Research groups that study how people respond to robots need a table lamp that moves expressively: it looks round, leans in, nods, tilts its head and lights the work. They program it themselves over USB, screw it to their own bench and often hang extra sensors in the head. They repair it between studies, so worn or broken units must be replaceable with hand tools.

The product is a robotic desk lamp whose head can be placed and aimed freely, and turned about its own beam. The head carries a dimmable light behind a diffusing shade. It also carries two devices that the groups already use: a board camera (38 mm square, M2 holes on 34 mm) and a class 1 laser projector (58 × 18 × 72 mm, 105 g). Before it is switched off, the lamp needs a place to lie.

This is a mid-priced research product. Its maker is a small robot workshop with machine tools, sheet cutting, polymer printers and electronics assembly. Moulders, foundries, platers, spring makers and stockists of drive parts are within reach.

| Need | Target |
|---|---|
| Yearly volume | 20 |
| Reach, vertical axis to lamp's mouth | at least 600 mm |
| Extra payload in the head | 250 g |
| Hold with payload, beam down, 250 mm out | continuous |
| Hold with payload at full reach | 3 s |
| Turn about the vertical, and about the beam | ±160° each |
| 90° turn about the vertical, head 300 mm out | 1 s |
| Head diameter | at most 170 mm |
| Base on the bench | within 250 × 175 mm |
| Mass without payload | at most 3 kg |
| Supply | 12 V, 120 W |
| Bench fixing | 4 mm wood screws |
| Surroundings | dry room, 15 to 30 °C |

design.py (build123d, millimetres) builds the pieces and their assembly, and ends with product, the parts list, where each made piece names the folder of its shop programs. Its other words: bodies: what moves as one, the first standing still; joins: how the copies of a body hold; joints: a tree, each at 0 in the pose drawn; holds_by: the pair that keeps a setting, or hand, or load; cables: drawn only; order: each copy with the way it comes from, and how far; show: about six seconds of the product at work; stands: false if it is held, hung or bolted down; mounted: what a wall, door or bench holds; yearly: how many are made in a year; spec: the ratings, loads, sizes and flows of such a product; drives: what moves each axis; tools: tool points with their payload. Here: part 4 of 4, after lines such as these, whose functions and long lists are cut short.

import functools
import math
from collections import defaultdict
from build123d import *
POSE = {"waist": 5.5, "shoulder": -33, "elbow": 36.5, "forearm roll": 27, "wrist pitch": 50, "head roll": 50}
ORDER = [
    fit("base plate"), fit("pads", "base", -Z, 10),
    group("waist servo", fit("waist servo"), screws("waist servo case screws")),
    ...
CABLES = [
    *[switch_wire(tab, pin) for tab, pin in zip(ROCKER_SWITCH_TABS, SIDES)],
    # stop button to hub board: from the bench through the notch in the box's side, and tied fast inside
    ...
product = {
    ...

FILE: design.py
    # 12 V rail: an outside 12 V 10 A adapter feeds the hub board's XT30 socket; its 10 A fuse and the rocker switch cut every drive and the light.
    # Stretched out level the robot draws 4.4 A, or 6.1 A with the payload; shoulder and elbow at stall together draw 9.2 A.
    # Each servo holds its own H-bridge, encoder and controller, and draws 2.3 A at stall (1.4 A at the head); none has a brake or a fan.
    # The waist has a lead and a 3 A fuse of its own. The trunk leaves the hub on a latching 10 A JST VH plug with nine cores: the data wire, the light's pair,
    # and three 22 AWG pairs (7 A): for both shoulders (4.6 A at stall, 5 A fuse), both elbows (the same), and forearm roll, wrist pitch and head roll (6.0 A, 6.3 A fuse).
    # The pairs are spliced at the forks, so that each 3 A JST EH plug feeds one servo; the idle gripper servo (0.05 A) hangs on the head roll's second socket.
    # The loom has seven cores from the left shoulder to the elbow; beyond it two fillers keep the other five round.
    # The light (0.2 A) has a 0.5 A fuse; the hub's controller listens on the data wire, and switches and dims it.
    # 5 V rail: the computer's USB ports feed the serial adapter (0.1 A), the camera (0.2 A) and the projector (0.6 A), each by its own lead.
    # The stop button keeps a loop at the hub's controller closed. When it opens, the hub cuts the computer off the data wire, and halts or slowly lowers the arm itself.
    # Supply lead and the adapter's USB lead plug into the rear of the box and aren't drawn; the head leads and the stop button's lead end where they reach the table,
    # and the button, in a housing of its own on the bench, isn't drawn either
    "cables": CABLES,
    "order": ORDER,
    "show": [
        {"move": {"shoulder": 8, "elbow": -45, "forearm roll": -27, "wrist pitch": -30, "head roll": -50}, "seconds": 0.9},
        {"light": True, "seconds": 0.3},
        {"move": {"waist": 45, "forearm roll": 10, "head roll": -80}, "seconds": 0.7},
        {"move": {"waist": -35, "forearm roll": -65, "head roll": -10}, "seconds": 1},
        {"move": {"waist": 10, "forearm roll": -27, "wrist pitch": -80, "head roll": -50}, "seconds": 0.8},
        {"move": {"waist": 25, "shoulder": 35, "elbow": -42, "wrist pitch": 35}, "seconds": 1.3},
        {"move": {name: 0 for name in POSE}, "seconds": 1.1}],
    "stands": False,
    "mounted": ["Base plate-1"],  # screwed down through its six pads; those screws belong to the table and aren't drawn
    "spec": {"grams": 2350, "volts": 12, "watts": 120},
}
